# Face-tracking phone stand

**Who needs it, and why**
People who film, teach or call alone want the phone to turn with them. The stand finds and follows the face itself. Nothing is installed on the phone.

**What it must do**
- Follow a face at up to 60°/s, through any number of turns either way.
- Hold phones 65 to 95 mm wide, up to 12 mm thick in their case and up to 500 g, upright or across.
- Let the user angle the phone by hand. It stays where it is left, on a desk or a tripod.
- Carry the phone's middle at least 140 mm above the desk, and stand free at every heading with 500 g held up.
- Let the tracking view be aimed by hand, 10° up and 15° down.
- Let the user take the picture from 5 m away. Whatever does this travels on the stand.
- Stop turning at one press. Its status shows from the front.

**Size and mass**
- Packed: within 110 x 110 x 135 mm.
- 300 g at most.

**Power**
- Two hours of tracking on its own battery; 3 W at peak.
- Charging at 5 V, up to 1 A.

**What it must fit**
- Tripod screws 1/4-20 UNC, ISO 1222.
- USB-C plugs.

**Use and safety**
- Dry rooms.
- The phone holder survives being pulled open past its end with 50 N.
- A battery small enough to swallow is reached only with a tool.

**Making it**
- 200,000 a year.
- We make phone and camera accessories, with our own toolroom, plastics, metal-forming and electronics lines. Regional suppliers cover castings, sheet work, extrusions, machining, rubber, springs, textiles, finishing, batteries, motors and standard parts.

The designer's answer:

## What 500 g does to a 300 g stand

The phone outweighs the stand. Raised, its middle must be at least 140 mm up, yet the packed stand may be only 135 mm high. So something must unfold.

I use a 54 mm round body on a 95 mm base. A short arm folds down its back, with 58.4 mm from fold pin to clamp axis. Upright, the clamp axis is at 2 × 115.4 − 57 = 174 mm.

Gripped at its middle, the widest phone at full tilt lies at worst 89 mm from the fold pin. That needs 4.9 N × 0.089 m = 0.44 N m, or 0.46 with arm and clamp. At its furthest it is 110 mm from the pan axis and loads that joint with about 0.6 N m. A 160 mm phone gripped 27 mm below its middle adds up to 11 mm to both levers, and 0.05 N m.

| Choice | Taken | Alternative, and why it loses |
|---|---|---|
| Height | Folding arm outside the body | A mast sliding into the body needs its length in a bore already holding a 68 mm cell, a 47 mm board and, on the axis, the motor |
| Steadiness | Phone raised over the base | Ballast for the arm's worst angle would bring the stand to 500 × (121 − 41)/41 ≈ 980 g |
| Motor | In the turning body | In the base, its wires cross an endless joint and need a slip ring |
| Pan load | Ball bearing | On the gearbox shaft, 0.6 N m over 5 mm between plates is 120 N on small bores |
| Joint friction | Disc springs | A plain screw and the plastic under it give by only hundredths of a millimetre; 0.1 mm of creep frees it |

The four pads support the stand to at least 41 mm from the axis. With the arm upright and the clamp twisted, rolled and tilted at its worst, the common centre of mass lies about 31 mm out. A long phone gripped below its middle stands up to 10 mm further out, which brings it to 31 + 10 × 500/770 ≈ 38 mm.

## Turning without end

A 5 V stepper with a 151:1 gearbox stands in the body, shaft down, and turns itself round the fixed foot. Cell, boards and camera turn with it, so no wire crosses the joint. A 6804 bearing, 20 x 32 x 7, takes weight and tipping. An acetal Oldham coupling floats 0.3 mm each way, so only the bearing locates the axis.

With the arm upright, a 160 mm phone of 500 g, held across and 40 mm off the axis, gives about 0.0020 kg m² with the body. Reaching 60°/s (1.05 rad/s) in 0.1 s takes 21 mN m. Stretched out on a tripod, the stand needs about 0.25 s. The camera closes the loop, so there is no encoder.

## Joints that stay where a hand leaves them

Fold, twist and roll each have five disc springs in series on a hardened shim. They press with an estimated 170 N, at 0.78 of their travel, and 150 N after 0.1 mm of creep. Set to only 150 N, a worn fold would keep 0.47 N m, 0.04 short of what a long phone gripped below its middle needs. The arm is stiffer to move for it. At the fold, the arm root's three fingers squeeze two leaves of the cap on four faces. Tilt uses a coiled pin that springs out in its lugs.

| Axis | Needs | Has (friction values are estimates) |
|---|---|---|
| Pan | 21 mN m | 44 × 3.7/5 = 33 mN m on the cell |
| Fold | 0.51 N m | 0.62, worn 0.55 |
| Twist | 0.23 N m | 0.40, worn 0.35 |
| Roll | 0.18 N m | 0.23, worn 0.20 |
| Tilt | 0.12 N m | 0.2 new; what is left once the lugs creep is to be worked out |

The clamp comes off the arm when a spring tab is pressed.

## Gripping 65 to 95 mm

Two jaws fold flat into the clamp. Opened, their pads stand 63.5 to 95 mm apart, with 13.2 mm under the lips. Two springs of 0.26 N/mm pull the slider shut: 2 × 0.26 × 15 = 7.8 N at 65 mm, and 23 N at 95 mm. A 500 g phone held by friction alone needs 4.9/(2 × 7.8) = 0.31, which silicone should give.

Pulled past its end with 50 N, each rod head puts 25 N on a 2.7 mm² step: 9 MPa.

## Seeing, signalling and the far shutter

The camera sits in a barrel on trunnions and tilts 16° up and 20° down against a rubber pad. A ring between the shells carries the light pipe. Three keys on top work tact switches; one latches the supply and also cuts it.

A Bluetooth remote, 41.6 x 24.8 mm, docks on two pairs of magnets, either way up. Two screws shut its coin cell in.

Besides the boards' chips and lamps, which are not drawn, bought parts are motor, bearing, cell, camera, switches, connectors, coin cell and clip, magnets, pins, disc springs, shims, screws and a locknut. The 18650 cell holds 3.7 × 1.2 = 4.4 Wh. Plugged leads join the main board to cell, motor, keys and lamps. The camera's flat cable has a slack loop for tilt.

## Pieces for 200,000 a year

| Pieces | Material | Process, and what it asks |
|---|---|---|
| Shells | ABS | Moulded in split halves, so the outside stays parallel; two cores meet inside |
| Base, foot, arm, leaf | ABS | Moulded round their metal inserts |
| Cap, chassis, cover, ring, keys, lens parts, root, clamp, jaws, remote | ABS | Moulded; slides and pins for cross holes |
| Retainers, coupling, swivel disc | Acetal | Moulded; they slide, spring or stay clamped |
| Light pipe | PC | Moulded, ends polished |
| Stud, two pivots | Cold-heading steel C10C | Headed; stud thread rolled, pivots tapped |
| Rods | Stainless steel 304 | Headed from wire |
| Clamp springs | Spring steel | Coiled |
| Tripod nut | Brass C360 | Turned from bar |
| Jaw pads | Silicone | Pressed and cured |
| Base pads, friction pad, cell tape | EPDM, NBR, foam | Die-cut |
| Four boards | FR4 | Etched and reflowed |

Moulded bearing seats scatter too much for a press fit, so nine crush ribs in each seat take up the difference.

## Closing the stack, and opening it again

1. Bolt the root to the cap and set the fold torque; add arm, keys and key board.
2. Build the chassis with motor, main board and cell, and plug motor and cell in the open.
3. Slide it into the upper shell, latch the camera cable, and add lens and cap.
4. Plug the keys, add the ring, plug the lamps, and add the lower shell.
5. Screw the bottom cover to the chassis. Gaps of 0.3 mm at its bosses close, so the shells are clamped as long as the stack's lengths scatter by less; those tolerances are still to be added up.
6. Add coupling, retainers, bearing and foot, then clamp, base and remote.

The base unscrews by hand and leaves a 1/4-20 socket for a tripod. Changing the main cell is bench work.

## Verdict on the brief

| Target | Verdict |
|---|---|
| 60°/s, endless | Endless: met, as no wire crosses the joint. 60°/s not yet shown: a nearly empty cell at 3.0 V leaves 26 mN m for 21, before the bearing's drag, which is to be measured; tracking to be tested |
| Phones 65 to 95 mm, 12 mm thick | Met at 65 mm, and for thickness with 13.2 mm. Not shown at 95: 63.5 + 31.5 = 95.0 mm leaves nothing for tolerances, so the slider's travel must grow by their sum. The widest phones slide in endwise, under the lips |
| Upright or across | Met: full roll. Upright, a phone over about 105 mm long is gripped below its middle, to clear the body; across, a wide one needs the slider uppermost |
| Holds 500 g at any setting | On a desk, missed over most of the fold's range, where the stand can tip. On a tripod, not yet shown: on estimated friction a worn fold has 0.55 N m for the 0.51 that a long phone gripped below its middle needs; to be tested |
| Phone's middle 140 mm up | Met with the arm upright: above 148 mm in any pose |
| Stands free with 500 g raised | With the arm upright, met for a phone gripped at its middle: 31 mm of 41. A long one gripped lower takes about 38 of 41 on estimated masses, too close to count until the base has its added support |
| View 10° up, 15° down | Met: 16° and 20° |
| Shutter from 5 m | To be tested |
| One-press stop, front light | Met: one long press of the power key |
| 110 x 110 x 135 mm packed | 98 mm across at the worst heading, 121 high; to be checked with the base's added support folded |
| 300 g | 270 g estimated without the base's added support; to be weighed with it |
| Two hours | 4.4 Wh/2 W = 2.2 h; to be tested. Steady 3 W gives 1.5 h |
| 3 W peak; 5 V, 1 A charging | Peak not yet shown: 0.8 A is 2.96 W at 3.7 V, but 3.4 W on a full cell at 4.2 V, where the boards must stay within 0.7 A. Charging: the socket bears 3 A and the cell's lead 1 A; the charger's 1 A limit is to be tested |
| Tripod, USB-C | Met: tripod socket 6 mm deep; USB-C mouth 0.45 mm behind the wall's face |
| Dry rooms | Met; the running seam has no seal |
| 50 N past the end | The frame's step holds: 9 MPa, where ABS yields near 40. The jaws' bending at their stud holes is to be worked out; the rods' press fit in the slider is to be tested |
| Small battery behind a tool | Met: two screws |

Still open before release:

- There is no slip clutch, so a hand that forces the body drives the gearbox. Its teeth must be shown to bear that, or a clutch added. The base is tightened by the foot's rim.
- The fold screw is covered once the body is closed, so its torque is set only once. Either the worn fold proves strong enough, or the screw needs an opening in the shell.

## A base too narrow for the arm

- With 500 g in the widest phone, the stand can tip at fold angles of roughly 5° to 140°, depending on its heading and the clamp's tilt. Leaned back to 150°, it stands only with the phone on the front side. Lower angles are for stowing or a tripod.
- With the phone at its furthest out on the upright arm, a push of about 0.4 N at phone height tips it. With a long phone gripped below its middle, 7.6 N × 3 mm/180 mm ≈ 0.1 N is enough.

Against both, the base needs fold-out support on every side, within the packed size and the 30 g left. Stand and phone weigh 7.6 N and only just balance on support 0.6 N m/7.6 N = 79 mm from the axis, or 0.65/7.6 = 86 mm with a long phone gripped below its middle, so it must reach well beyond that.

How this support hinges, locks and folds away is still to be worked out. The model that follows doesn't have it, and can't be released without it.

design.py (build123d, millimetres) builds the pieces and their assembly, and ends with product, the parts list, where each made piece names the folder of its shop programs. Its other words: bodies: what moves as one, the first standing still; joins: how the copies of a body hold; joints: a tree, each at 0 in the pose drawn; after: joints that move first; holds_by: the pair that keeps a setting, or hand, or load; loose: taken away before the rest moves; stops: copies that meet at the end of a range; followers: pushed along until they touch; springs: their two ends; cables: drawn only; order: each copy with the way it comes from, and how far; show: about six seconds of the product at work; limbs: a latch, tab or flap that bends as part of its piece; yearly: how many are made in a year; spec: the ratings, loads, sizes and flows of such a product; drives: what moves each axis; tools: tool points with their payload. Part 1 of 2:

FILE: design.py
"""Face-tracking phone stand. The lens looks toward -y; the arm is folded down the back."""

import functools
import math

from build123d import *


# Moulding and fastening
draft, core_draft = 1, 0.55
pilot, screw_hole, head_room, boss_d = 1.6, 2.3, 4.4, 4.6  # 2 mm thread-forming screws
small_pilot, small_hole = 1.36, 1.9  # 1.7 mm thread-forming screws
rib_d, rib_grip, rib_count, seat_play = 1.6, 0.1, 9, 0.15  # crush ribs take up the scatter of the moulded bearing seats
seam = 0.07
gate_relief = 0.5  # room for the stub of a gate on a face that seats

# Base
base_r, base_top, base_under = 47.5, 8, 0.5
dome = [(23, base_top), (35, 7.1), (43, 5.1), (base_r, 2.9)]
spoke_w, window_r = 12.5, 35
pad_in, pad_out, pad_angle, pad_t = 39, 46, 40, 2
tripod_d, tripod_pitch = 6.35, 1.27  # 1/4-20 UNC tripod thread, ISO 1222: the stud stands 4.7 proud, the socket is 6 deep
stud_under, stud_head_d, stud_head_t, stud_wire, stud_neck, stud_top = 2.8, 10, 2.5, 5.52, 1.5, 12.7
nut_d, nut_h, nut_edge, nut_groove_w, nut_groove_t = 10.6, 6, 0.4, 1.5, 0.5

# Body
body_r, bore_r = 27, 24.75
foot_flat_r, foot_shoulder, foot_top = 23.5, 10, 12.9  # the running seam above it narrows as the bottom cover is screwed tight
shell_bottom, ring_bottom, ring_top, cap_under, top_z = 13.4, 83, 85, 118.2, 120.7
top_r, chamfer_z = 24.3, 118.7
ring_r, eye_d, pipe_d = 27.2, 5, 2.4
lip_in, lip_h = 22.9, 3
usb_z, usb_len, usb_mouth = 101.5, 6.8, body_r - 0.45  # a USB Type-C plug seats fully only with the mouth this near the outside
usb_channel, usb_shift = 25.8, 1.1  # the socket slides up a channel, then sideways into its slot
lower_cores_meet, upper_cores_meet = 42, 115.8

# Pan joint
foot_floor, post_top = 10.4, 23.9  # the coupling rests on the post, and keeps end room under the shaft once the cover's screws are tight
bearing_bore, bearing_d, bearing_w, bearing_z = 20, 32, 7, 20  # ball bearing 6804
bearing_top = bearing_z + bearing_w
outer_screw_r, inner_screw_r, retainer_t = 20.6, 7.5, 1.7
cover_z, cover_t, cover_seat, chassis_z = 29.5, 2.6, 31.4, 33.7
cover_top = cover_z + cover_t
shelf_z, motor_z = 34.1, 35.7  # the motor stands on the chassis, so its lead is plugged before the shells close
stack_draw, ring_draw = 0.3, 0.1  # the screws close these gaps, so shells and bearing rings are clamped at any tolerance; drawn open
shaft_d, shaft_flat, shaft_len, motor_pitch, motor_h = 3, 2.5, 10, 9, 20
coupling_d, coupling_h, tang_w, tang_t, tang_h, coupling_float = 7.6, 7.8, 6.2, 2.6, 3, 0.3  # Oldham coupling: only the bearing locates the pan axis
motor_ratio, motor_pull_out, motor_volts, cell_volts = 151, 0.044, 5, 3.7  # N m at the gearbox's shaft, at the motor's own volts

# Chassis, cell and boards
web_y, web_t, flange_z, ear_top, ear_t = 5.6, 2, 36.7, 112, 2.2
cover_screws = [(-12, -9), (12, -9), (-13, 13.4), (13, 13.4)]
cap_screws = [(-17.7, 10.3), (17.7, 10.3), (-18, -10.5), (18, -10.5)]
cell_d, cell_h, cell_y, tape_t, flange_t = 18.4, 68, 14.6, 0.5, 2.6  # 18650 cell, IEC 61960, with its protection board
foot_z, cell_z, cell_front, trough_z, web_top = flange_z + flange_t, motor_z, cell_y - cell_d / 2, 56.5, 106
board_y, board_z, board_t = 2.8, 82, 1.2
main_outline = [(-22, -26), (22, -26), (22, 13), (25.2, 13), (25.2, 26), (-22, 26)]
main_holes = [(-18.5, -22.5), (18.5, -22.5), (-18.5, 22.5), (18.5, 8.5)]
cell_socket, motor_socket, lamp_socket, key_socket, camera_socket = (-8.5, -21), (6, -21), (-15, -12.5), (-15, -3), (0, 10)
plug_pitch, socket_h, plug_h = 1.25, 4.7, 5.7  # Molex PicoBlade
key_board_z = 113
key_board_outline = [(-10.5, -16), (10.5, -16), (10.5, -7.2), (17, -7.2), (17, 2.6), (-17, 2.6), (-17, -7.2), (-10.5, -7.2)]
key_screws = [(-6.8, -12.6), (6.8, -12.6)]
key_lead = (-6.75, -4)
lamp_board_w, lamp_board_h, lamp_board_t, lamp_board_y, lamp_board_z, lamp_lead = 13, 8.5, 1, -19.4, 80.8, 6.2
switch_h, switch_travel, key_gap = 1.5, 0.25, 0.15  # the gap keeps a key off its switch at any tolerance

# Top keys
key_y, key_pitch, power_key_d, side_key_d, key_play = -2.3, 13.5, 12.2, 9, 0.2
keys = [(-key_pitch, side_key_d), (0, power_key_d), (key_pitch, side_key_d)]
spine_y, key_arm_t = -14.2, 1

# Lens
lens_y, lens_z, bezel_d, bezel_out = -18.5, 103.5, 11.4, 5
lens_up, lens_down, bezel_steps = 16, 20, 4
surround_top_half, surround_r, surround_z, notch_half = 12.3, 10.2, 101.1, 12.05
floor_y, floor_lean, floor_t = -19.7, 7.4, 1.8
window_w, window_bottom = 12.3, 94.9
trunnion_d, trunnion_end, barrel_r, barrel_joint = 3, 8.2, 6.8, -1.5
saddle_y, cradle_screw_x, cradle_t, friction_t, friction_squeeze = -16.95, 10.7, 1.7, 1.5, 0.25
cradle_in = lens_y + barrel_r + friction_t - friction_squeeze
camera_w, camera_back, camera_seat, barrel_peg_x = 6, -3.6, 1.2, 4.4

# Remote and its dock
remote_w, remote_h, remote_r, remote_z, dock_y = 24.8, 41.6, 8.5, 51, -19.7
remote_seam, remote_shoulder, remote_t, remote_wall = 6.8, 7.8, 10.3, 1.2
dock_play, dock_lip_y, scallop_y = 0.25, -27.5, -21.9
shutter_y, shutter_d, knob_slot_y, knob_travel, remote_lamp = -6.6, 14.6, 6.8, 2, (-4.4, 6.4)
knob_y = knob_slot_y - knob_travel / 2
notch_y, notch_len, notch_z = -5.1, 7, 4.8
remote_board_z, remote_board_t, remote_ceiling, knob_plate_t = 5.4, 0.8, 8.9, 1.1
coin_d, coin_t, clip_h = 20, 3.2, 4  # CR2032, IEC 60086, in a Keystone 3034 retainer
magnet_d, dock_magnet_t, remote_magnet_t, magnet_skin, magnet_ys = 6, 2, 3, 1, (-15.3, 15.3)  # two like pairs of 3.6 N, so it docks either way up
remote_screws, remote_screw_seat, remote_boss_z, remote_boss_d = [(-7.5, 13.8), (7.5, -13.8)], 1.6, 2.8, 3.5  # the coin cell is reached only with a tool

# Friction joints. Fold, twist and roll each have one stack of disc springs on a steel shim: 170 N at 0.78 of travel, 150 N after 0.1 of creep and wear
disc_spring_d, disc_spring_bore, disc_spring_t, disc_spring_free, disc_spring_set, stack_count = 6.35, 3.18, 0.33, 0.51, 0.14, 5
shim_d, shim_bore, shim_t, stack_well = 6.4, 3.2, 0.3, 6.6
stack_h = stack_count * (disc_spring_free - disc_spring_set)
journal_d, journal_play, pivot_neck_d, pivot_head_t, pivot_cone = 4, 0.06, 3.1, 1.2, 0.45  # moulded-in steel pivots; a screw seats on the neck, whose length sets the stack
pivot_relief = 0.4  # the neck runs on under the shim, so the stack bears on the plastic and never on the pivot's shoulder
pivot_screw_d, pivot_screw_pitch, pivot_screw_len, pivot_tap, pivot_drill = 2, 0.4, 4, 4.7, 5.5

# Arm
fold_y, fold_z, arm_y, twist_z, roll_z = 21, 115.4, 32, 103.5, 57
arm_w, arm_t, crown, knuckle_r, bend_r = 20, 7.2, 1, 5, 11.5
pocket_half, pocket_play = 10.3, 0.25
pocket_floor = fold_z - knuckle_r - pocket_play
tub_under, tub_end, keel_z, keel_w, bolt_hole, bolt_len, bolt_seat = 108.1, 17.6, 104.3, 1.8, 3.1, 18, 5.7
leaf_in, leaf_out, leaf_play, slot_end = 1.3, 4.4, 0.02, 6.6
twist_seat, twist_root, twist_head_d = 109.7, 7.2, 5.2
head_r, head_t, dish_t, slit_end = 14.5, 8, 0.8, -4.6
disc_half, disc_top, disc_t, disc_play, neck_d, roll_seat, roll_head_d = 10.4, 8, 2.4, 0.04, 13, 2.9, 7  # the flanks are 12 long
latch_half, latch_t, latch_end, catch_z, barb, barb_len = 3.5, 1.1, -17, -12, 0.85, 2.4  # a square catch; the clamp comes off only with its tab pressed
catch_room = 0.35  # the barb swings toward the pocket's edge as its latch bends, and must clear it to drop in

# Clamp; its origin is on the roll axis, in its back
clamp_y, clamp_w, clamp_t = 40, 34, 7.5
clamp_low, clamp_seam, clamp_high = -45.5, 20.5, 37.5
channel_half, clamp_floor, window_reach, square_from = 9.75, 2, 13.2, 7.5
jaw_inset, jaw_y, jaw_r, jaw_len, jaw_lip, jaw_pad_t = 7.5, 4.6, 2.7, 18.5, 2, 2.25
lip_in_x, lip_floor = 6.6, 1.25  # the folded jaws' lips lie in tracks of the floor
pad_stud_d, pad_studs = 2.8, [(x, z) for x in (-4.5, 4.5) for z in (6.5, 12.5)]
jaw_pin_d, jaw_pin_len, tilt_pin_d, tilt_pin_len, pin_grip = 2.5, 32, 2, 26, 0.04  # ISO 8751 coiled spring pins; free they are 0.15 or more larger, drawn as fitted
tilt_y, tilt_z, tilt_r, tilt_range, leaf_half, leaf_end, eye_half, heel_len = -0.7, 15, 2.2, 60, 8, -29, 6.3, 3.7
lug_out, rib_h, rib_end = 13, 2.4, -31.5
cheek_in = eye_half + 0.1
rod_x, rod_d, rod_head_d, rod_head_t, rod_z, rod_end = 13.4, 2, 4.5, 1.2, -35, 27.8  # the rods lie wholly between the jaw pins
slide_travel, spring_seat = 31.5, 18.5  # the pads stand 63.5 to 95 apart, and grip phones from 65 wide with 8 to 23 N
spring_d, spring_wire, spring_coils, spring_free = 3.9, 0.45, 38, 67
spring_fitted = spring_seat - rod_z

ADD, CUT, KEEP = Mode.ADD, Mode.SUBTRACT, Mode.INTERSECT
ON_PLANE = (Align.CENTER, Align.CENTER, Align.MIN)
UP, DOWN, FRONT, BACK, RIGHT, LEFT = (0, 0, 1), (0, 0, -1), (0, -1, 0), (0, 1, 0), (1, 0, 0), (-1, 0, 0)
UPRIGHT = (90, 0, 0)


def tan(degrees):
    return math.tan(math.radians(degrees))


def polar(r, *angles):
    return [(r * math.cos(math.radians(a)), r * math.sin(math.radians(a))) for a in angles]


def both(*points):
    """The points and their mirror images across x = 0."""
    return [*points, *((-p[0], *p[1:]) for p in reversed(points))]


outer_angles = (90, 210, 330)
outer_screws = polar(outer_screw_r, *outer_angles)
inner_screws = polar(inner_screw_r, 90, 210, 330)


def level(z):
    """Sketch plane (x, y); it extrudes up."""
    return Plane.XY.offset(z)


def front(y):
    """Sketch plane (x, z); it extrudes toward -y."""
    return Plane.XZ.offset(-y)


def side(x):
    """Sketch plane (y, z); it extrudes toward +x."""
    return Plane.YZ.offset(x)


def outline(plane, *corners):
    """A polygon; a third number rounds that corner."""
    with BuildSketch(plane) as s:
        Polygon(*(c[:2] for c in corners), align=None)
        for u, v, r in (c for c in corners if len(c) == 3):
            fillet(s.vertices().sort_by_distance((u, v, 0))[0], r)
    return s.sketch


def panel(plane, u0, u1, v0, v1, r=0):
    """A rectangle between these limits, with corners of radius r."""
    with BuildSketch(plane) as s:
        with Locations(((u0 + u1) / 2, (v0 + v1) / 2)):
            Rectangle(abs(u1 - u0), abs(v1 - v0))
        if r:
            fillet(s.vertices(), r)
    return s.sketch


def stadium(plane, at, length, width, rotation=0):
    with BuildSketch(plane) as s:
        with Locations(at):
            SlotOverall(length, width, rotation=rotation)
    return s.sketch


def sector(plane, r0, r1, angle, middle, r):
    """Part of a ring, with rounded corners."""
    with BuildSketch(plane) as s:
        Circle(r1)
        Circle(r0, mode=CUT)
        Polygon((0, 0), *polar(2 * r1, middle - angle / 2, middle + angle / 2), align=None, mode=KEEP)
        fillet(s.vertices(), r)
    return s.sketch


def posts(plane, d, height, spots=((0, 0),), taper=0, mode=ADD):
    """Round bosses or holes on a plane; a negative height runs the other way."""
    for u, v in spots:
        seat = Plane(plane.from_local_coords((u, v)), x_dir=plane.x_dir, z_dir=plane.z_dir * math.copysign(1, height))
        with Locations(seat):
            if taper:
                Cone(d / 2, d / 2 - abs(height) * tan(taper), abs(height), align=ON_PLANE, mode=mode)
            else:
                Cylinder(d / 2, abs(height), align=ON_PLANE, mode=mode)


def holes(plane, d, depth, spots=((0, 0),), taper=0):
    posts(plane, d, depth, spots, taper, CUT)


def spin(*corners, mode=ADD):
    """Revolves a section (radius, z) about z."""
    revolve(outline(Plane.XZ, *corners), Axis.Z, mode=mode)


# ---------------------------------------------------------------- Base and pan joint


def make_base():
    with BuildPart() as part:
        with BuildSketch(Plane.XZ) as section:
            with BuildLine():
                Polyline(dome[0], (0, base_top), (0, base_under), (base_r, base_under), dome[-1])
                Spline(*dome, tangents=((1, 0), (1, -0.7)))
            make_face()
            fillet(section.vertices().sort_by_distance(dome[-1])[0], 1.5)
        revolve(section.sketch, Axis.Z)
        with BuildSketch(level(base_under)) as windows:
            Circle(window_r)
            Rectangle(2 * base_r, spoke_w, mode=CUT)
            Rectangle(spoke_w, 2 * base_r, mode=CUT)
            fillet(windows.vertices(), 3)
        extrude(windows.sketch, base_top, taper=-draft, mode=CUT)
        for angle in range(0, 360, 90):  # coring and pad seats underneath
            under = level(base_under).rotated((0, 0, angle))
            extrude(panel(under, 8, 21, -3.4, 3.4, 1.5), 4.3, taper=draft, mode=CUT)
            extrude(panel(under, 23, 36.5, -3.4, 3.4, 1.5), 3.6, taper=draft, mode=CUT)
            extrude(sector(under, 37.8, 43.5, 42, 45, 1.5), 1.8, taper=draft, mode=CUT)
            extrude(sector(under, pad_in - 0.2, pad_out + 0.2, pad_angle + 0.6, 0, 2.2), pad_t - base_under, mode=CUT)
        holes(level(base_under), stud_head_d - 3, stud_under - base_under, taper=draft)
        with Locations((0, 0, stud_under)):
            add(make_stud(), mode=CUT)
    return part.part


def make_stud():
    tip, thread = stud_top - stud_under, stud_head_t + stud_neck
    with BuildPart() as part:
        spin((0, 0), (stud_head_d / 2, 0, 0.3), (stud_head_d / 2, stud_head_t, 0.3), (stud_wire / 2, stud_head_t, 0.3), (stud_wire / 2, thread),
             (tripod_d / 2, thread), (tripod_d / 2, tip), (0, tip))
    return part.part


def make_base_pad():
    with BuildPart() as part:
        extrude(sector(Plane.XY, pad_in, pad_out, pad_angle, 0, 2), pad_t)
    return part.part


def make_tripod_nut():
    r, low, high = nut_d / 2, (nut_h - nut_groove_w) / 2, (nut_h + nut_groove_w) / 2
    with BuildPart() as part:
        spin((0, 0), (r - nut_edge, 0), (r, nut_edge), (r, low), (r - nut_groove_t, low), (r - nut_groove_t, high), (r, high), (r, nut_h - nut_edge), (r - nut_edge, nut_h), (0, nut_h))
        holes(Plane.XY, tripod_d, nut_h)
    return part.part


def crush_ribs(plane, r, height):
    """Round ribs on a circle, with a lead-in at their free end."""
    spots = polar(r, *range(10, 370, 360 // rib_count))
    posts(plane, rib_d, height, spots, core_draft)
    posts(plane.offset(height), rib_d - 2 * abs(height) * tan(core_draft), math.copysign(0.5, height), spots, 35)


def make_foot():
    seat_r, wall_top, nut_top = bearing_d / 2 + seat_play, bearing_top - 0.3, base_top + nut_h
    with BuildPart() as part:
        spin((0, base_top), (foot_flat_r, base_top), (body_r, foot_shoulder), (body_r, foot_top), (24.1, foot_top), (24, 15), (22.6, 15),
             (22.5, foot_floor), (0, foot_floor))
        # seat of the bearing's outer ring
        spin((14.8, foot_floor), (18.2, foot_floor), (18, wall_top), (seat_r + 0.15, wall_top), (seat_r, bearing_z), (15, bearing_z))
        crush_ribs(level(bearing_z), bearing_d / 2 - rib_grip + rib_d / 2, bearing_w - 1)
        posts(level(foot_floor), 7, bearing_z - ring_draw - foot_floor, outer_screws, draft)
        for angle in outer_angles:  # forks that find the outer retainer's legs and turn it with the foot
            turned, slot = (0, 0, angle), boss_d / 2 + 0.05
            with BuildPart():
                extrude(panel(level(foot_floor).rotated(turned), 20, 21.9, -6.6, 6.6), wall_top - foot_floor, taper=core_draft)
                way_in = both((slot, bearing_z - ring_draw), (slot + 0.05, wall_top - 2.6), (slot + 3.1, wall_top + 0.1))
                extrude(outline(side(0).rotated(turned), *way_in), body_r, mode=CUT)
        holes(level(base_top), head_room + 0.2, bearing_z - 2 - base_top, outer_screws, core_draft)
        holes(level(bearing_z), screw_hole, -2, outer_screws)
        # boss round the moulded-in tripod nut, and the post that takes the coupling's tang
        spin((0, foot_floor), (8.6, foot_floor), (8.45, nut_top + 2, 1), (4.75, nut_top + 2), (4.65, post_top), (0, post_top))
        with Locations((0, 0, base_top)):
            add(make_tripod_nut(), mode=CUT)
        holes(level(base_top), tripod_d + 1, nut_h)
        holes(level(base_top), nut_d, nut_edge)
        across, along = tang_t / 2 + 0.02, tang_w / 2 + coupling_float
        extrude(panel(level(post_top), -across, across, -along, along, 0.4), nut_top + 2 - post_top, taper=core_draft, mode=CUT)
        extrude(panel(level(post_top), -across - 0.45, across + 0.45, -along - 0.2, along + 0.2, 0.9), -0.45, taper=45, mode=CUT)
    return part.part


def make_coupling():
    """It slides along the flat of the motor's D shaft, and its tang square to that in the foot."""
    r, flat = shaft_d / 2 + 0.01, shaft_flat - shaft_d / 2 + 0.01
    with BuildPart() as part:
        posts(Plane.XY, coupling_d, coupling_h, taper=core_draft)
        extrude(panel(Plane.XY, -tang_t / 2, tang_t / 2, -tang_w / 2, tang_w / 2, 0.6), -tang_h, taper=core_draft)
        chamfer(part.faces().sort_by(Axis.Z)[0].edges(), 0.4)
        with BuildSketch(level(coupling_h)) as d_hole:
            SlotOverall(2 * (r + coupling_float), 2 * r)
            with Locations((0, flat)):
                Rectangle(coupling_d, 1, align=(Align.CENTER, Align.MIN), mode=CUT)
        extrude(d_hole.sketch, 1 - coupling_h, mode=CUT)
        holes(level(coupling_h), shaft_d + 1.4, -0.9, taper=45)
    return part.part


def make_outer_retainer():
    with BuildPart() as part:
        spin((14.6, bearing_top), (18.25, bearing_top), (18.3, 24), (19.65, 24), (19.7, bearing_top), (19.2, bearing_top + retainer_t), (14.6, bearing_top + retainer_t))
        posts(level(bearing_top), boss_d, -bearing_w, outer_screws, core_draft)
        holes(level(bearing_z), pilot, bearing_w, outer_screws)
    return part.part


def make_inner_retainer():
    with BuildPart() as part:
        spin((5, 0), (11.1, 0), (11.5, 0.4), (11.5, retainer_t), (5, retainer_t))
        holes(Plane.XY, screw_hole, retainer_t, inner_screws)
    return part.part


def make_bottom_cover():
    seat_r, tube_end = bearing_bore / 2 - seat_play, bearing_z + ring_draw
    with BuildPart() as part:
        posts(level(cover_z), 2 * bore_r - 1.1, cover_t)
        extrude(panel(level(cover_z), -20, 20, -body_r, dock_y + 3.5), cover_t, mode=CUT)
        spin((7.7, tube_end), (seat_r - 0.15, tube_end), (seat_r, bearing_top), (11.4, bearing_top), (11.5, cover_z), (7.5, cover_z))
        crush_ribs(level(bearing_top), bearing_bore / 2 + rib_grip - rib_d / 2, 1 - bearing_w)
        posts(level(cover_z), 4.3, tube_end - cover_z, inner_screws, draft)
        holes(level(tube_end), pilot, 6.5, inner_screws)
        posts(level(cover_top), 7.6, chassis_z - stack_draw - cover_top, cover_screws, draft)
        holes(level(cover_z), head_room, cover_seat - cover_z, cover_screws)
        holes(level(cover_seat), screw_hole, chassis_z - cover_seat, cover_screws)
        holes(level(cover_z), coupling_d + 2, cover_t)
    return part.part


# ---------------------------------------------------------------- Shells


def dock_outline(y, grow, more=0):
    w, h = remote_w / 2 + grow, remote_h / 2 + grow + more
    return panel(front(y), -w, w, remote_z - h, remote_z + h, remote_r + grow)


def eye_outline(plane, play=0):
    """The ring's band with the eye that hangs from it."""
    with BuildSketch(plane) as s:
        with Locations((0, ring_bottom)):
            Circle(eye_d / 2 + play)
            Rectangle(10, ring_top - ring_bottom, align=(Align.CENTER, Align.MIN))
        with Locations((0, ring_top)):
            Rectangle(10, 2, align=(Align.CENTER, Align.MIN), mode=CUT)
        fillet([v for v in s.vertices() if abs(v.Y - ring_bottom) < 0.01 and abs(v.X) < 4], 1.2)
    return s.sketch


@functools.cache
def lower_room():
    """The inside of the lower shell, which two cores form."""
    meet, lean = lower_cores_meet, tan(core_draft)
    waist = bore_r - (ring_bottom - meet) * lean
    half, low, high, back = remote_w / 2 + 2.3, remote_z - remote_h / 2 - 2.2, remote_z + remote_h / 2 + 2.2, dock_y + 2.3
    with BuildPart() as dock_wall:
        extrude(outline(front(back + 1), *both((half, low, 10.5), (half + 0.15, meet), (half - 0.2, high, 10.5))), 12)
        extrude(outline(side(0), (-30, low), (back - 0.45, low, 4.5), (back, meet), (back - 0.35, high, 4), (-30, high)), 20, both=True, mode=KEEP)
    with BuildPart() as room:
        spin((0, shell_bottom - 1), (waist + (meet - shell_bottom + 1) * lean, shell_bottom - 1), (waist, meet), (bore_r + lean, ring_bottom + 1), (0, ring_bottom + 1))
        add(dock_wall.part, mode=CUT)
        spine = ((low + 3, 4.3, 0.15), (meet, 4.5, 0), (high - 3, 4.2, 0.28))  # behind the magnets
        loft([panel(level(z), -w, w, back - 2, back + 1.1 - thinner) for z, w, thinner in spine], ruled=True, mode=CUT)
        for angle in (35, 145, 215, 325):  # ribs that the bottom cover bears on
            foot, root, tip = (panel(level(z).rotated((0, 0, angle)), r, 26, -w, w) for z, r, w in ((cover_top, 21.6, 0.7), (meet, 21.4, 0.85), (meet + 7, 24.7, 0.7)))
            loft([foot, root, tip], ruled=True, mode=CUT)
    return room.part


def make_lower_shell():
    with BuildPart() as part:
        posts(level(shell_bottom), 2 * body_r, ring_bottom - shell_bottom)
        loft([dock_outline(dock_lip_y, 1.1), dock_outline(-26.6, 1.6, 1.3), dock_outline(-24.4, 2.4, 2.2), dock_outline(-18, 5, 0.8)])  # the dock's mound
        with BuildSketch(side(0)) as scallop:  # finger room beside the remote
            reach = remote_h / 2 + 0.4
            with BuildLine():
                Polyline((dock_lip_y - 0.2, remote_z - reach), (-32, remote_z - reach), (-32, remote_z + reach), (dock_lip_y - 0.2, remote_z + reach))
                Spline(*((y, remote_z + z) for y, z in ((dock_lip_y - 0.2, reach), (-24.3, 15.5), (-22.3, 9), (scallop_y, 0), (-22.3, -9), (-24.3, -15.5), (dock_lip_y - 0.2, -reach))))
            make_face()
        extrude(scallop.sketch, body_r, both=True, mode=CUT)
        with BuildPart(mode=CUT) as pocket:
            extrude(dock_outline(dock_y, dock_play - 0.05), 9, taper=-draft)
            fillet(pocket.faces().sort_by(Axis.Y)[-1].edges(), 2.3)
        holes(front(dock_y), magnet_d + 0.1, -dock_magnet_t, [(0, remote_z + y) for y in magnet_ys])
        add(lower_room(), mode=CUT)
        extrude(eye_outline(front(-23), seam), 5, mode=CUT)
        extrude(stadium(front(0.45 - body_r), (0, shell_bottom), 12, 1.2, 90), 1, taper=-15, mode=CUT)  # index groove
    return part.part


def make_ring():
    lip_out, low, high = bore_r - 0.15, ring_bottom - lip_h, ring_top + lip_h
    with BuildPart() as part:
        posts(level(ring_bottom), 2 * ring_r, ring_top - ring_bottom)
        extrude(eye_outline(front(-23.5)), 5)
        posts(level(low), 2 * ring_r, high - low, mode=KEEP)
        holes(level(low), 2 * lip_in + 1, high - low)
        # lips that enter the shells, and the key that enters the socket's channel
        spin((lip_in + 0.1, low), (lip_out - 0.4, low), (lip_out, low + 0.5), (lip_out, high - 0.5), (lip_out - 0.4, high), (lip_in + 0.1, high), (lip_in, ring_bottom))
        extrude(panel(level(ring_top), 24, 25.5, -2.2, board_y + 0.3), lip_h - 0.5)
        for x in (-1, 1):  # slotted posts for the indicator board
            rise = [panel(level(z), x * (5.5 + d), x * (8.1 - d), -22.9, lamp_board_y + 1.3 - d) for z, d in ((low - 0.2, 0.05), (ring_bottom, 0), (high, 0.08))]
            loft(rise, ruled=True)
        extrude(panel(level(lamp_board_z), -lamp_board_w / 2 - 0.05, lamp_board_w / 2 + 0.05, lamp_board_y - lamp_board_t - 0.02, lamp_board_y + 0.02), 9, taper=-core_draft, mode=CUT)
        extrude(panel(level(ring_top), -body_r + 0.2, -bore_r - 0.1, -0.5, 2.5, 0.4), -gate_relief, mode=CUT)  # relief under the upper shell's gate
        for way in (-1, 1):  # room for the cell
            extrude(panel(level(ring_bottom), -5.8, 5.8, 20, bore_r - 0.05), way * (lip_h + 3), taper=-draft, mode=CUT)
        holes(front(-22), pipe_d + 0.1, 6, [(0, ring_bottom)])
    return part.part


def make_light_pipe():
    with BuildPart() as part:
        spin((0, -1), (1.8, -1), (1.8, 0), (pipe_d / 2, 0), (pipe_d / 2, 4.6, 0.9), (0, 4.6))
    return part.part


def u_shape(plane, top_half, top, r, centre):
    """A U that widens toward its top."""
    lean = math.degrees(math.atan2(top_half - r, top - centre))
    (x, z), = polar(r, -lean)
    with BuildSketch(plane) as s:
        with BuildLine():
            Polyline((x, centre + z), (top_half, top), (-top_half, top), (-x, centre + z))
            ThreePointArc((-x, centre + z), (0, centre - r), (x, centre + z))
        make_face()
    return s.sketch


def make_upper_shell():
    meet = upper_cores_meet
    narrow = bore_r - (meet - ring_top) * tan(core_draft)
    with BuildPart() as part:
        spin((bore_r, ring_top), (body_r, ring_top), (body_r, cap_under), (narrow + 0.05, cap_under), (narrow, meet))
        for x in (-1, 1):  # rails behind the lens surround's wings
            extrude(outline(level(meet), (x * 14.3, saddle_y + 0.05), (x * 19, saddle_y + 0.05), (x * 20.2, saddle_y + 1.7), (x * 14.3, saddle_y + 1.7)), -16, taper=core_draft)
        extrude(panel(level(ring_top), 22, usb_channel, -2.4, board_y + 0.55), 24, taper=core_draft, mode=CUT)  # channel for the socket
        extrude(u_shape(front(-19), surround_top_half + seam, top_z, surround_r + seam, surround_z), 10, mode=CUT)
        extrude(panel(front(body_r), -pocket_half - 0.1, pocket_half + 0.1, fold_z - 7.35, top_z), 8, mode=CUT)
        extrude(stadium(side(23), (0, usb_z), 9.4, 3.6, 90), 5, mode=CUT)  # takes the USB Type-C socket's nose
    return part.part


def floor_at(z):
    """Where the leaning floor of the lens recess lies at this height."""
    return floor_y - (top_z - z) * tan(floor_lean)


def make_lens_surround():
    floor = Plane((0, floor_at(0), 0), x_dir=(1, 0, 0), z_dir=(0, -1, tan(floor_lean)))
    along = 1 / math.cos(math.radians(floor_lean))
    reach, wing_top = bezel_d / 2 / math.cos(math.radians(lens_up)), cap_under - 0.08
    window_top = lens_z + reach + (lens_y - floor_at(lens_z + reach + 0.7)) * tan(lens_up) + 0.02
    with BuildPart() as part:
        extrude(u_shape(front(saddle_y), surround_top_half + 0.05, top_z + 0.03, surround_r + 0.05, surround_z), 11, taper=core_draft)
        spin((0, 85), (body_r, 85), (body_r, chamfer_z), (2 * top_r - body_r, 2 * top_z - chamfer_z), (0, 2 * top_z - chamfer_z), mode=KEEP)
        extrude(panel(front(saddle_y), -notch_half, notch_half, 85, 125), 11, taper=core_draft, mode=KEEP)
        extrude(panel(floor.offset(-floor_t), -15, 15, 85, 125), -8, mode=CUT)
        with BuildPart() as wings:  # they slide down behind the shell's wall and carry the trunnions; the cap holds them down
            for x in (-1, 1):
                extrude(outline(front(saddle_y), (x * 6.3, lens_z - 3.6), (x * 16.3, lens_z - 3.6), (x * 16.3, wing_top), (x * 10, wing_top), (x * 10, lens_z + 3.6), (x * 6.3, lens_z + 3.6)), 6, taper=-draft)
            posts(level(90), 2 * bore_r - 0.8, 30, mode=KEEP)
        loft([u_shape(floor, 8.7, (top_z + 2) * along, 8, 101.3 * along), u_shape(front(-27.5), 13.9, top_z + 2, 10.6, 101.9)], mode=CUT)
        extrude(stadium(front(-17.5), (0, (window_top + window_bottom) / 2), window_top - window_bottom, window_w, 90), 8, mode=CUT)
        r = trunnion_d / 2 + 0.05
        extrude(stadium(side(0), (lens_y + 2, lens_z), 4 + 2 * r, 2 * r), trunnion_end + 0.2, both=True, mode=CUT)
        holes(front(saddle_y), small_pilot, 3.85, both((cradle_screw_x, lens_z)))
    return part.part


def crowned(profile, half):
    """A body across x whose profile(plane, inset) shrinks toward both sides, as the arm's faces do."""
    inset = crown * (2 * half / arm_w) ** 2
    with BuildPart() as body:
        loft([profile(side(-half), inset), profile(side(0), 0), profile(side(half), inset)])
    return body.part


def pocket_profile(plane, inset, wall=0):
    """The hinge pocket, or the outside of its wall; its front meets the raised arm."""
    r, y, z = bend_r + pocket_play + wall, fold_y - (arm_y - fold_y + arm_t / 2 - inset - bend_r) + 0.22, fold_z + bend_r - knuckle_r + inset / 2
    with BuildSketch(plane) as s:
        with BuildLine():
            Polyline((y, z - r), (body_r + 3, z - r), (body_r + 3, z), (y - r, z))
            CenterArc((y, z), r, 180, 90)
        make_face()
    return s.sketch


def pocket_width():
    """The room between the hinge pocket's side walls."""
    with BuildPart() as room:
        extrude(panel(level(pocket_floor - 0.1), -pocket_half, pocket_half, 0, body_r + 5), 14, taper=-core_draft)
    return room.part


def make_top_cap():
    floor = pocket_floor
    with BuildPart() as part:
        spin((0, cap_under), (body_r, cap_under), (body_r, chamfer_z), (top_r, top_z), (0, top_z))
        with BuildPart() as lip:
            spin((lip_in, cap_under), (lip_in + 0.1, cap_under - 2.2), (24, cap_under - 2.2), (24.27, cap_under - 1.7), (24.35, cap_under))
            extrude(panel(level(110), -body_r, body_r, -14.5, tub_end), 10, mode=KEEP)
        with BuildPart():  # the pocket's walls, open toward the hinge bolt's ends
            extrude(pocket_profile(side(0), 0, 2.05), pocket_half + 3, both=True)
            extrude(panel(level(cap_under), -pocket_half - 2.2, pocket_half + 2.2, 0, tub_end), tub_under - cap_under, taper=draft, mode=KEEP)
            extrude(panel(level(tub_under), 0.05 - pocket_half, pocket_half - 0.05, tub_end - 1, body_r), 2.9)
            posts(level(100), 2 * body_r, 30, mode=KEEP)
        with BuildPart():  # keels under the leaves and the floor's edges carry the hinge's moment to the pocket's walls
            for x, _ in both(((leaf_in + leaf_out) / 2, 0), (pocket_half - keel_w / 2 - 0.15, 0)):
                extrude(panel(level(tub_under), x - keel_w / 2, x + keel_w / 2, 0, body_r), 10, both=True, taper=core_draft)
            extrude(outline(side(0), (5.3, cap_under), (5.6, 113), (11, keel_z), (body_r, keel_z), (body_r, floor - 0.5), (tub_end - 3, floor - 0.5), (9, cap_under)), pocket_half, both=True, mode=KEEP)
            spin((0, keel_z), (24.1, keel_z), (24.25, cap_under), (0, cap_under), mode=KEEP)
        for x, y in cap_screws[:2]:  # webs from those walls to the screws
            extrude(panel(level(cap_under), math.copysign(pocket_half + 1, x), x, y - 0.8, y + 0.8), ear_top + 0.3 - cap_under, taper=core_draft)
        with BuildPart(mode=CUT) as pocket:
            add(crowned(pocket_profile, pocket_half + 0.9))
            add(pocket_width(), mode=KEEP)
        with BuildPart() as leaves:
            r, lean = knuckle_r - 0.3, 6 * tan(core_draft)
            with BuildSketch(side(0)) as profile:
                with BuildLine():
                    Polyline((fold_y - r, fold_z), (fold_y - r - 0.06, floor - 0.5), (fold_y + r + 0.06, floor - 0.5), (fold_y + r, fold_z))
                    CenterArc((fold_y, fold_z), r, 0, 180)
                make_face()
            extrude(profile.sketch, leaf_out + 1, both=True)
            cheeks = [outline(front(body_r), (x * (leaf_in - lean), fold_z - 6), (x * (leaf_out + lean), fold_z - 6), (x * (leaf_out - lean), fold_z + 6), (x * (leaf_in + lean), fold_z + 6)) for x in (-1, 1)]
            extrude([c.face() for c in cheeks], 12, mode=KEEP)
            chamfer([e for e in leaves.edges() if e.center().Z > floor and e.length > r], 0.3)
        extrude(panel(level(floor - 0.5), -leaf_in - 1, leaf_in + 1, fold_y + 3.2, fold_y + 5.2), 0.5 + pocket_play - 0.02)  # the folded arm rests here
        holes(side(-leaf_out - 1), bolt_hole, 2 * leaf_out + 2, [(fold_y, fold_z)])
        extrude(panel(level(cap_under), -notch_half - 0.03, notch_half + 0.03, -body_r, floor_y + floor_t + 0.05), top_z - cap_under, mode=CUT)
        for x, d in keys:
            holes(level(cap_under), d + 2 * key_play, top_z - cap_under, [(x, key_y)])
        posts(level(cap_under), boss_d, ear_top - cap_under, cap_screws, draft)
        holes(level(ear_top), pilot + 0.08, 7, cap_screws, 0.8)
        posts(level(cap_under), 4, key_board_z + board_t - cap_under, key_screws, draft)
        holes(level(key_board_z + board_t), small_pilot, 4.8, key_screws)
    return part.part


def make_key_frame():
    arm_under, board_top = cap_under - key_arm_t, key_board_z + board_t
    with BuildPart() as part:
        with BuildSketch(level(arm_under)) as frame:  # spine and spring arms
            with Locations((0, spine_y - 1)):
                Rectangle(2 * key_pitch + 2.4, 2)
            with Locations(*key_screws):
                Circle(3.3)
            for x, d in keys:
                with Locations((x, (spine_y + key_y) / 2)):
                    Rectangle(2.4, key_y - spine_y)
                with Locations((x, key_y)):
                    Circle(d / 2 + 0.5)
        extrude(frame.sketch, key_arm_t)
        posts(level(arm_under), 6.6, board_top - arm_under, key_screws, draft)
        holes(level(board_top), 4.05, cap_under - board_top, key_screws, -core_draft)
        for x, d in keys:
            spot, high = [(x, key_y)], top_z + (0.35 if x else 0.1)
            posts(level(cap_under), d, high - cap_under, spot, draft)
            fillet(part.edges().filter_by(GeomType.CIRCLE).sort_by_distance((x, key_y, high + 1))[0], 0.4)
            ceiling = top_z - (0.85 if x else 1.5)
            holes(level(arm_under), d - 2.2, ceiling - arm_under, spot, draft)
            posts(level(ceiling), 1.9, board_top + switch_h + key_gap - ceiling, spot, draft)
        with Locations((0, key_y, top_z - 0.4 + 28)):  # the power key is dished
            Sphere(28, rotation=(90, 0, 0), mode=CUT)
    return part.part


def ear_under(y):
    """The underside of the chassis's ears, which thin out from the web."""
    return ear_top - ear_t + max(web_y - y, y - web_y - web_t) * tan(core_draft)


def trough(y0, y1, half):
    """A section of the channel that the cell lies in; its flanks slope at 45 degrees."""
    return outline(level(trough_z), *both((half + y1 - y0, y1), (half, y0)))


def make_chassis():
    web_back, seat, cheek = web_y + web_t, cell_front - tape_t, cell_d / 2 + 0.3
    with BuildPart() as part:
        extrude(outline(front(web_back), *both((15.5, flange_z), (15.5, 47, 2), (21.4, 53, 2), (21.4, ear_top), (14.6, ear_top), (14.6, web_top, 2))), web_t)
        extrude(trough(seat - 1.6, web_y, 5), web_top - trough_z, dir=UP)
        extrude(trough(seat, web_back, 4.3), web_top - trough_z, dir=UP, mode=CUT)
        extrude(panel(front(web_back), -cheek - 1.9, cheek + 1.9, shelf_z, flange_z), web_t)
        extrude(panel(front(web_back), -8.3, 8.3, motor_z, trough_z + 0.5, 1), 5, mode=CUT)  # window for the motor and the cell's lead
        for x in (-1, 1):
            with BuildPart():  # ears under the cap
                extrude(outline(level(ear_top), (x * 14.6, web_y), (x * 15.2, -13, 1.5), (x * 19, -13, 1.5), (x * 20.6, -11), (x * 21.4, web_y), (x * 21.4, web_back),
                                (x * 20.2, 11.4), (x * 18.9, 13), (x * 15.2, 13, 1.5), (x * 14.6, web_back)), -ear_t)
                extrude(outline(side(0), *((y, ear_under(y)) for y in (-14, web_y, web_back, 14)), (14, ear_top), (-14, ear_top)), 22, both=True, mode=KEEP)
            extrude(panel(level(ear_top), x * 15.5, x * 18, key_y - 3, key_y + 3, 0.6), key_board_z - ear_top - 0.05)  # pads that bear a hard push on the keys
            extrude(panel(front(web_y), x * 8.3, x * 15.5, flange_z, foot_z), 18.2, taper=core_draft)  # feet beside the motor and the cell
            extrude(panel(front(web_back), x * (cheek + 0.3), x * 15.5, flange_z, foot_z), -8.6, taper=core_draft)
            extrude(outline(level(shelf_z), (x * 8.3, web_y), (x * 8.45, -5.4), (x * 10.3, -5.4), (x * 10.3, web_y)), flange_z + 0.3 - shelf_z, dir=UP)
            loft([panel(front(web_y), x * 13.9, x * 15.5, flange_z + 1, 53), panel(front(-6), x * 14.05, x * 15.35, flange_z + 1, flange_z + 2)])
            extrude(panel(front(web_back), x * cheek, x * (cheek + 1.9), shelf_z + 0.5, 100), -9, taper=core_draft)  # the cell's cradle
        extrude(panel(front(web_back), -cheek - 1.9, cheek + 1.9, shelf_z, cell_z), -10.5, taper=core_draft)
        extrude(panel(front(web_y), -10.3, 10.3, shelf_z, motor_z), web_y + 5.4, taper=core_draft)  # the motor's shelf; its pilot slides into the slot from the front
        for x in (-1, 1):  # flat lands at the motor's screws
            extrude(panel(front(web_y), x * motor_pitch / 2 - 1.3, x * motor_pitch / 2 + 1.3, shelf_z, motor_z), web_y + 2.6)
        extrude(outline(level(shelf_z), *both((2.05, 2.05, 2), (2.05, -4.6), (2.85, -5.4))), motor_z - shelf_z, dir=UP, mode=CUT)
        holes(level(shelf_z), 1.8, motor_z - shelf_z, both((motor_pitch / 2, 0)))
        posts(level(flange_z + 0.5), 4.8, chassis_z - flange_z - 0.5, cover_screws, draft)
        holes(level(chassis_z), pilot, 4.55, cover_screws)
        holes(level(ear_top), screw_hole, -ear_t, cap_screws)
        board_spots = [(x, board_z + z) for x, z in main_holes]
        posts(front(web_y), boss_d, web_y - board_y, board_spots, draft)
        holes(front(web_back), pilot, web_back - board_y, board_spots)
    return part.part


# ---------------------------------------------------------------- Lens barrel; its origin is on the trunnions, z looks out


def make_barrel_front():
    r, half, tread, rise = bezel_d / 2, camera_w / 2 + 0.1, 0.45, 0.37
    steps = [(r - 0.75 - tread * k - inward, bezel_out - rise * k - down) for k in range(bezel_steps) for inward, down in ((0, 0), (0.15, rise))]  # glare rings
    with BuildPart() as part:
        spin((1.55, camera_seat), (2.8, camera_seat), (2.8, barrel_joint), (r - 0.03, barrel_joint), (r, 0), (r - 0.05, bezel_out, 0.2), *steps, (1.55, 2.2))
        for x in (-1, 1):  # trunnions
            posts(side(x * 4.5), trunnion_d, x * (trunnion_end - 4.5))
        extrude(outline(level(barrel_joint), *both((4, -3.5), (8, -6, 1), (8, -9.6, 2))), 1.3)  # apron that closes the window under the lens
        extrude(panel(level(barrel_joint), -half, half, -half, half), 0.5, mode=CUT)
        holes(level(barrel_joint), 1.25, 2, [(0, barrel_peg_x)])
    return part.part


def stop_tab():
    """Height and front face of the tab that meets the surround's back when the lens looks down."""
    high, a, lean = 8.6, math.radians(lens_down), tan(floor_lean)
    ahead = lens_y - floor_at(lens_z) - floor_t / math.cos(math.radians(floor_lean)) - 0.02
    return high, (ahead - high * (math.sin(a) + lean * math.cos(a))) / (math.cos(a) - lean * math.sin(a))


def make_barrel_back():
    half, (tab_high, tab_z) = camera_w / 2 + 0.1, stop_tab()
    with BuildPart() as part:
        with BuildSketch(Plane.XZ) as section:
            Circle(barrel_r)
            Polygon((0, barrel_joint), (bezel_d / 2 - 0.03, barrel_joint), (bezel_d / 2 - 0.03, -8), (0, -8), align=None, mode=KEEP)
        revolve(section.sketch, Axis.Z)
        extrude(panel(level(tab_z), -2.5, 2.5, 4.2, tab_high), -1.4)
        extrude(panel(level(barrel_joint), -half, half, -half, half), camera_back - barrel_joint, mode=CUT)
        extrude(panel(level(barrel_joint), -2.5, 2.5, -7, 0), -1.2, mode=CUT)  # way for the flat cable
        posts(level(barrel_joint), 1.2, 1.6, [(0, barrel_peg_x)])
    return part.part


def make_lens_cradle():
    flange, back, wide = saddle_y + cradle_t, cradle_in + 2, 3.3
    with BuildPart() as part:
        extrude(outline(level(lens_z - wide), *both((6.4, cradle_in, 0.6), (6.6, saddle_y), (13.2, saddle_y), (13.2, flange), (8.2, flange), (8, back, 2))), 2 * wide)
        lean = (back - saddle_y) * tan(draft)
        extrude(outline(side(0), (saddle_y, lens_z - wide), (back, lens_z - wide + lean), (back, lens_z + wide - lean), (saddle_y, lens_z + wide)), 14, both=True, mode=KEEP)
        holes(front(flange), small_hole, cradle_t, both((cradle_screw_x, lens_z)))
    return part.part


def make_friction_pad():
    with BuildPart() as part:
        extrude(panel(Plane.XY, -5, 5, -3, 3, 1), friction_t)
    return part.part


# ---------------------------------------------------------------- Arm


def root_profile(plane, inset):
    """The root about the fold axis: a knuckle that bends down into the arm."""
    r, bend, hollow = knuckle_r - inset / 2, bend_r, 2.3 + inset / 4
    out, inner, end = arm_y - fold_y + arm_t / 2 - inset, arm_y - fold_y - arm_t / 2 + inset, twist_z - fold_z
    with BuildSketch(plane) as s:
        with BuildLine():
            Polyline((inner, -r - hollow), (inner, end), (out, end), (out, r - bend))
            CenterArc((out - bend, r - bend), bend, 0, 90)
            Line((out - bend, r), (0, r))
            CenterArc((0, 0), r, 90, 180)
            Line((0, -r), (inner - hollow, -r))
            CenterArc((inner - hollow, -r - hollow), hollow, 90, -90)
        make_face()
    return s.sketch


def screw_well(z, more=0):
    """The twist screw's well; a notch takes away its thin back"""
    with BuildSketch(level(z)) as s:
        with Locations((0, arm_y - fold_y)):
            Circle(stack_well / 2 + more)
            Rectangle(4 + 2 * more, 5, align=(Align.CENTER, Align.MIN))
    return s.sketch


def knuckle_slot(x):
    """Room for a leaf of the cap; it is narrowest on the bolt's level."""
    with BuildPart() as slot:
        extrude(panel(Plane.XY, x * (leaf_in - leaf_play), x * (leaf_out + leaf_play), -8, slot_end), 7.5, both=True, taper=-core_draft)
    return slot.part


def make_root():
    axis, end, half = [(0, arm_y - fold_y)], twist_z - fold_z, arm_w / 2
    with BuildPart() as part:
        add(crowned(root_profile, half))
        for x in (-1, 1):
            with BuildSketch(side(x * half)) as flute:
                with BuildLine():
                    outer = CenterArc((2.1, -7), 10.3, 0, 71)
                    inner = CenterArc((5.9, -7), 3.7, 0, 96)
                    Polyline(outer @ 0, (12.4, end + 1.2), (9.6, end + 1.2), inner @ 0)
                    Line(inner @ 1, outer @ 1)
                make_face()
                for corner in (outer @ 1, inner @ 1, (12.4, end + 1.2), (9.6, end + 1.2)):
                    fillet(flute.vertices().sort_by_distance(Vector(corner))[0], 1.1)
            extrude(flute.sketch, -x * 4.2, taper=draft, mode=CUT)
            add(knuckle_slot(x), mode=CUT)
        holes(side(-half), bolt_hole, arm_w)
        holes(side(bolt_seat), stack_well, half - bolt_seat, taper=-core_draft)
        with BuildSketch(side(-half)) as nut_pocket:
            RegularPolygon(2.82, 6, major_radius=False)
        extrude(nut_pocket.sketch, half - bolt_seat, taper=core_draft, mode=CUT)
        extrude(screw_well(twist_seat - fold_z), 12, taper=-core_draft, mode=CUT)
        holes(level(end), journal_d + journal_play, 8, axis)
        holes(level(end), journal_d + 0.7, 0.35, axis, 45)
    return part.part


def make_pivot(head_d, seat):
    """It stands on its head; the spring stack's shim lies at the seat's height."""
    r, neck, shoulder, top = journal_d / 2, pivot_neck_d / 2, seat - pivot_relief, seat + shim_t + stack_h
    with BuildPart() as part:
        spin((0, 0), (head_d / 2, 0, 0.25), (head_d / 2, pivot_head_t, 0.25), (r, pivot_head_t, 0.2), (r, shoulder - pivot_cone), (neck, shoulder), (neck, top), (0, top))
        holes(level(top), pivot_screw_d, -pivot_tap)
        holes(level(top), pivot_screw_d - pivot_screw_pitch, -pivot_drill)
    return part.part


twist_pivot_seat, roll_pivot_seat = twist_seat - twist_z + twist_root, clamp_y - arm_y - roll_seat


def make_twist_pivot():
    return make_pivot(twist_head_d, twist_pivot_seat)


def make_roll_pivot():
    return make_pivot(roll_head_d, roll_pivot_seat)


def slot_half(z, play=0):
    """Half the thickness of the slot in the arm's head, which opens toward the tip."""
    return disc_t / 2 + play - z * tan(core_draft)


def slot_wedge(play):
    return outline(side(0), *both((slot_half(20, play), 20), (slot_half(-20, play), -20)))


def slot_flank(z, play=0):
    return disc_half + play + (disc_top - z) * tan(core_draft)


def head_slot(play):
    """A slit across the head's tip, and beyond it the swivel disc's seat between two straight flanks."""
    with BuildPart() as slot:
        flanks = both((slot_flank(disc_top, play), disc_top + play, 0.4), (slot_flank(slit_end, play), slit_end), (slot_flank(slit_end, play) + 0.7, slit_end - 1.4))
        extrude(outline(front(0), *flanks), 2, both=True)
        extrude(outline(side(0), *both((1.5, slit_end, 1.4), (1.5, -20))), 20, both=True)
        extrude(slot_wedge(play), 20, both=True, mode=KEEP)
    return slot.part

def neck_channel():
    """The way of the swivel disc's neck through the head's back, and the pocket of its catch."""
    half = neck_d / 2 + 0.1
    with BuildPart() as channel:
        extrude(panel(front(0), -half, half, -20, disc_top + disc_play), -head_t, taper=-draft)
        extrude(outline(side(0), (0, disc_top + disc_play), (-slot_half(disc_top, disc_play), disc_top + disc_play), (-slot_half(-20, disc_play), -20), (0, -20)), half, both=True)
        relief = panel(front(-slot_half(disc_top, disc_play)), -1.5, 1.5, disc_top - 1, disc_top + disc_play + gate_relief)  # clears the swivel disc's gate
        extrude(relief, -head_t, taper=-draft)
        extrude(panel(front(0), -latch_half - 0.2, latch_half + 0.2, catch_z - catch_room, catch_z + barb_len + 0.3), disc_t / 2 + barb + 0.15)
    return channel.part


def make_arm():
    """Its origin is the middle of the head."""
    end, half, edge = twist_z - roll_z, arm_w / 2, arm_t / 2 - crown
    with BuildPart() as part:
        with BuildSketch(front(0)) as plan:
            Circle(head_r)
            Rectangle(arm_w, end + 2, align=(Align.CENTER, Align.MIN))
            fillet([v for v in plan.vertices() if 5 < v.Y < 15], 14)
        extrude(plan.sketch, head_t / 2, both=True, taper=draft)
        with BuildPart(mode=KEEP) as thickness:
            with BuildSketch(level(end)) as section:
                with BuildLine():
                    Line((half + 0.5, edge - 0.1), (half + 0.5, 0.1 - edge))
                    Line((-half - 0.5, edge - 0.1), (-half - 0.5, 0.1 - edge))
                    for y in (-1, 1):
                        ThreePointArc((-half - 0.5, y * (edge - 0.1)), (0, y * arm_t / 2), (half + 0.5, y * (edge - 0.1)))
                make_face()
            extrude(section.sketch, -end)
            extrude(outline(side(0), *both((head_t / 2, -16), (head_t / 2, 13, 8), (edge - 0.2, 19))), 16, both=True)
        holes(front(-head_t / 2), 2 * head_r - 3, -dish_t, taper=55)  # dished face
        add(head_slot(disc_play), mode=CUT)
        add(neck_channel(), mode=CUT)
        for y in (-1, 1):
            with BuildPart(mode=CUT) as flute:
                with BuildSketch(side(0)) as half_section:
                    with Locations((y * (arm_t / 2 + 1), 27)):
                        SlotOverall(24, 5, rotation=90)
                        Rectangle(5, 30, align=(Align.MIN, Align.CENTER), mode=KEEP)
                revolve(half_section.sketch, Axis((0, y * (arm_t / 2 + 1), 0), (0, 0, 1)))
        for x in (-1, 1):  # coring
            extrude(stadium(level(end), (x * 6, 0), 4.6, 3.2), disc_top + 3 - end, taper=core_draft, mode=CUT)
        extrude(panel(front(head_t / 2), -2, 2, disc_top + 2, disc_top + 6, 1), head_t - 2.6, taper=draft, mode=CUT)  # coring behind the leaf
        with Locations((0, 0, end - twist_root)):
            add(make_twist_pivot(), mode=CUT)
    return part.part


def make_swivel_disc():
    face, gap, low = clamp_y + tilt_y - tilt_r - arm_y, latch_half + 1, slit_end - 3.5
    with BuildPart() as part:
        extrude(outline(front(0), *both((slot_flank(disc_top), disc_top, 0.6), (slot_flank(slit_end - 1), slit_end - 1), (disc_half - 2.4, low), (gap, low), (gap, slit_end))), 2, both=True)
        extrude(slot_wedge(0), 20, both=True, mode=KEEP)
        with BuildPart():  # the neck, whose end is the roll's friction face: 0.23 N m
            posts(front(1), neck_d, 1 - face, taper=core_draft)
            extrude(panel(front(1), -neck_d, neck_d, slit_end, neck_d), 1 - face, taper=core_draft, mode=KEEP)
        near = -slot_half(slit_end)
        far, tab = near + latch_t, -head_r - 0.7
        latch = [(far, slit_end + 0.5), (near, slit_end + 0.5), (near, catch_z + barb_len), (near - barb, catch_z + 0.5), (near - barb, catch_z), (near, catch_z),
                 (near, tab), (near - 1, tab - 0.4), (near - 1, latch_end, 0.4), (far, latch_end)]
        extrude(outline(side(0), *latch), latch_half, both=True)
        holes(front(roll_seat), stack_well, 5, taper=-core_draft)
        holes(front(face), 7.6, 0.2, taper=45)
        holes(front(face), journal_d + journal_play, face)
    return part.part


def make_leaf():
    """The hinged leaf on the clamp's back; opened, it props the clamp as a small stand."""
    outer = tilt_y - tilt_r
    s, c = math.sin(math.radians(tilt_range)), math.cos(math.radians(tilt_range))
    stand_off = -tilt_y - 0.02
    heel = lambda run: (tilt_y + stand_off * c - run * s, tilt_z + stand_off * s + run * c)
    with BuildPart() as part:
        with BuildSketch(side(0)) as profile:
            Polygon((0, tilt_z), (0, leaf_end + 1.6), (-1.2, leaf_end), (outer + 0.8, leaf_end), (outer, leaf_end + 2), (outer, tilt_z - 1.5),
                    (heel(heel_len)[0], tilt_z + 1.4), heel(heel_len), heel(0), align=None)
            with Locations((tilt_y, tilt_z)):
                Circle(tilt_r - 0.02)
        extrude(profile.sketch, leaf_half, both=True)
        for x in (-1, 1):
            extrude(panel(front(3), x * eye_half, x * (leaf_half + 1), tilt_z - 3.4, tilt_z + 5), 8, mode=CUT)
        with Locations(front(0)):
            add(make_roll_pivot(), mode=CUT)
        holes(front(0), pivot_neck_d, -outer)
        holes(side(-leaf_half), tilt_pin_d - pin_grip, 2 * leaf_half, [(tilt_y, tilt_z)])
    return part.part


# ---------------------------------------------------------------- Clamp


@functools.cache
def clamp_bar():
    """Frame and slider as one, shut."""
    half, middle = clamp_w / 2, clamp_t / 2
    with BuildPart() as part:
        extrude(stadium(level(clamp_low), (0, middle), clamp_w, clamp_t), clamp_high - clamp_low)
        chamfer(part.faces().filter_by(Plane.XY).edges(), 0.8)
        with BuildPart():  # square toward the phone, between the round ends
            extrude(outline(level(clamp_low), *both((half - 0.6, middle - 1.2), (half - 0.05, middle), (half - 1.3, clamp_t, 1.3))), clamp_high - clamp_low)
            low, high = clamp_low + square_from, clamp_high - square_from
            extrude(outline(front(clamp_t), *both((half - 4, low - 3.5), (half + 1, low + 1.5), (half + 1, high - 1.5), (half - 4, high + 3.5))), clamp_t, mode=KEEP)
        bar = jaw_inset - jaw_r - 0.04
        low, high = clamp_low + bar, clamp_high - bar
        extrude(panel(front(clamp_floor), -channel_half, channel_half, low + 0.04, high - 0.04), -clamp_t, taper=-core_draft, mode=CUT)
        for z0, z1 in ((low + 0.04, clamp_low + window_reach), (clamp_high - window_reach, high - 0.04)):
            extrude(panel(front(clamp_floor), -channel_half, channel_half, z0, z1), clamp_floor, mode=CUT)
        holes(side(-half), jaw_pin_d - pin_grip, clamp_w, [(jaw_y, clamp_low + jaw_inset), (jaw_y, clamp_high - jaw_inset)])
    return part.part


def waist(plane, half, ends, middle):
    """The hourglass between the folded jaws."""
    centre = (clamp_low + clamp_high) / 2
    with BuildSketch(plane) as s:
        with BuildLine():
            for x in (-1, 1):
                Line((x * half, centre - ends), (x * half, centre + ends))
                ThreePointArc((-half, centre + x * ends), (0, centre + x * middle), (half, centre + x * ends))
        make_face()
    return s.sketch


def make_frame():
    bores = both((rod_x, clamp_t / 2))
    with BuildPart() as part:
        add(clamp_bar())
        split(bisect_by=level(clamp_seam), keep=Keep.BOTTOM)
        extrude(waist(front(clamp_floor), channel_half + 0.4, 10, 4.4), clamp_floor - clamp_t + 0.2, taper=draft)
        extrude(waist(front(0), leaf_half - 0.8, 5.2, 2.6), 2 - clamp_t, taper=draft, mode=CUT)
        beside = leaf_half + 0.2
        for x in (beside, -lug_out):  # lugs of the tilt pin, kept low
            extrude(outline(side(x), (0.8, tilt_z - 9.5), (tilt_y - 2.7, tilt_z, 2.4), (0, clamp_seam - 0.3), (0.8, clamp_seam - 0.3)), lug_out - beside, dir=RIGHT)
        cheek = outline(side(0), (0.8, tilt_z - 2.6), (tilt_y - tilt_r, tilt_z - 2.4, 2), (tilt_y - tilt_r, tilt_z + 1.4, 2), (0, clamp_seam - 0.3), (0.8, clamp_seam - 0.3))
        extrude(cheek, leaf_half + 0.5, both=True)
        with BuildPart():  # the leaf lies between two ribs that blend into the back
            for x in (-1, 1):
                with BuildSketch(level(rib_end)) as section:
                    with BuildLine():
                        Polyline((x * lug_out, 0), (x * lug_out, 0.8), (x * beside, 0.8), (x * (beside + 0.05), -rib_h), (x * (beside + 1.1), -rib_h))
                        RadiusArc((x * (beside + 1.1), -rib_h), (x * lug_out, 0), x * 5)
                    make_face()
                extrude(section.sketch, tilt_z - rib_end, dir=UP)
            extrude(outline(side(0), (0.8, rib_end), (0, rib_end), (-rib_h - 0.4, rib_end + 5), (-rib_h - 0.4, tilt_z - 3), (0.8, tilt_z - 3)), lug_out, both=True, mode=KEEP)
        lips = jaw_inset + jaw_len - jaw_lip - 0.5
        for x in (-1, 1):  # tracks for the lips
            for z0, z1 in ((clamp_low + lips, clamp_low + lips + 3), (clamp_high - lips - 3, clamp_seam)):
                extrude(panel(front(clamp_floor), x * (lip_in_x - 0.2), x * channel_half, z0, z1), clamp_floor - lip_floor, mode=CUT)
        extrude(panel(front(clamp_floor), -cheek_in, cheek_in, tilt_z - 4.5, tilt_z + tilt_r + 0.2), clamp_floor, mode=CUT)
        extrude(panel(front(0), -cheek_in, cheek_in, tilt_z - 4.5, clamp_seam), 4, mode=CUT)
        holes(side(-clamp_w / 2), tilt_pin_d - pin_grip, clamp_w, [(tilt_y, tilt_z)])
        # bores for the springs; the rods' heads stop on the step
        holes(level(clamp_low), rod_head_d + 0.2, rod_z + slide_travel - clamp_low, bores)
        holes(level(clamp_low), spring_d + 0.2, spring_seat - clamp_low, bores)
        holes(level(clamp_seam), rod_d + 0.2, spring_seat - clamp_seam, bores)
    return part.part
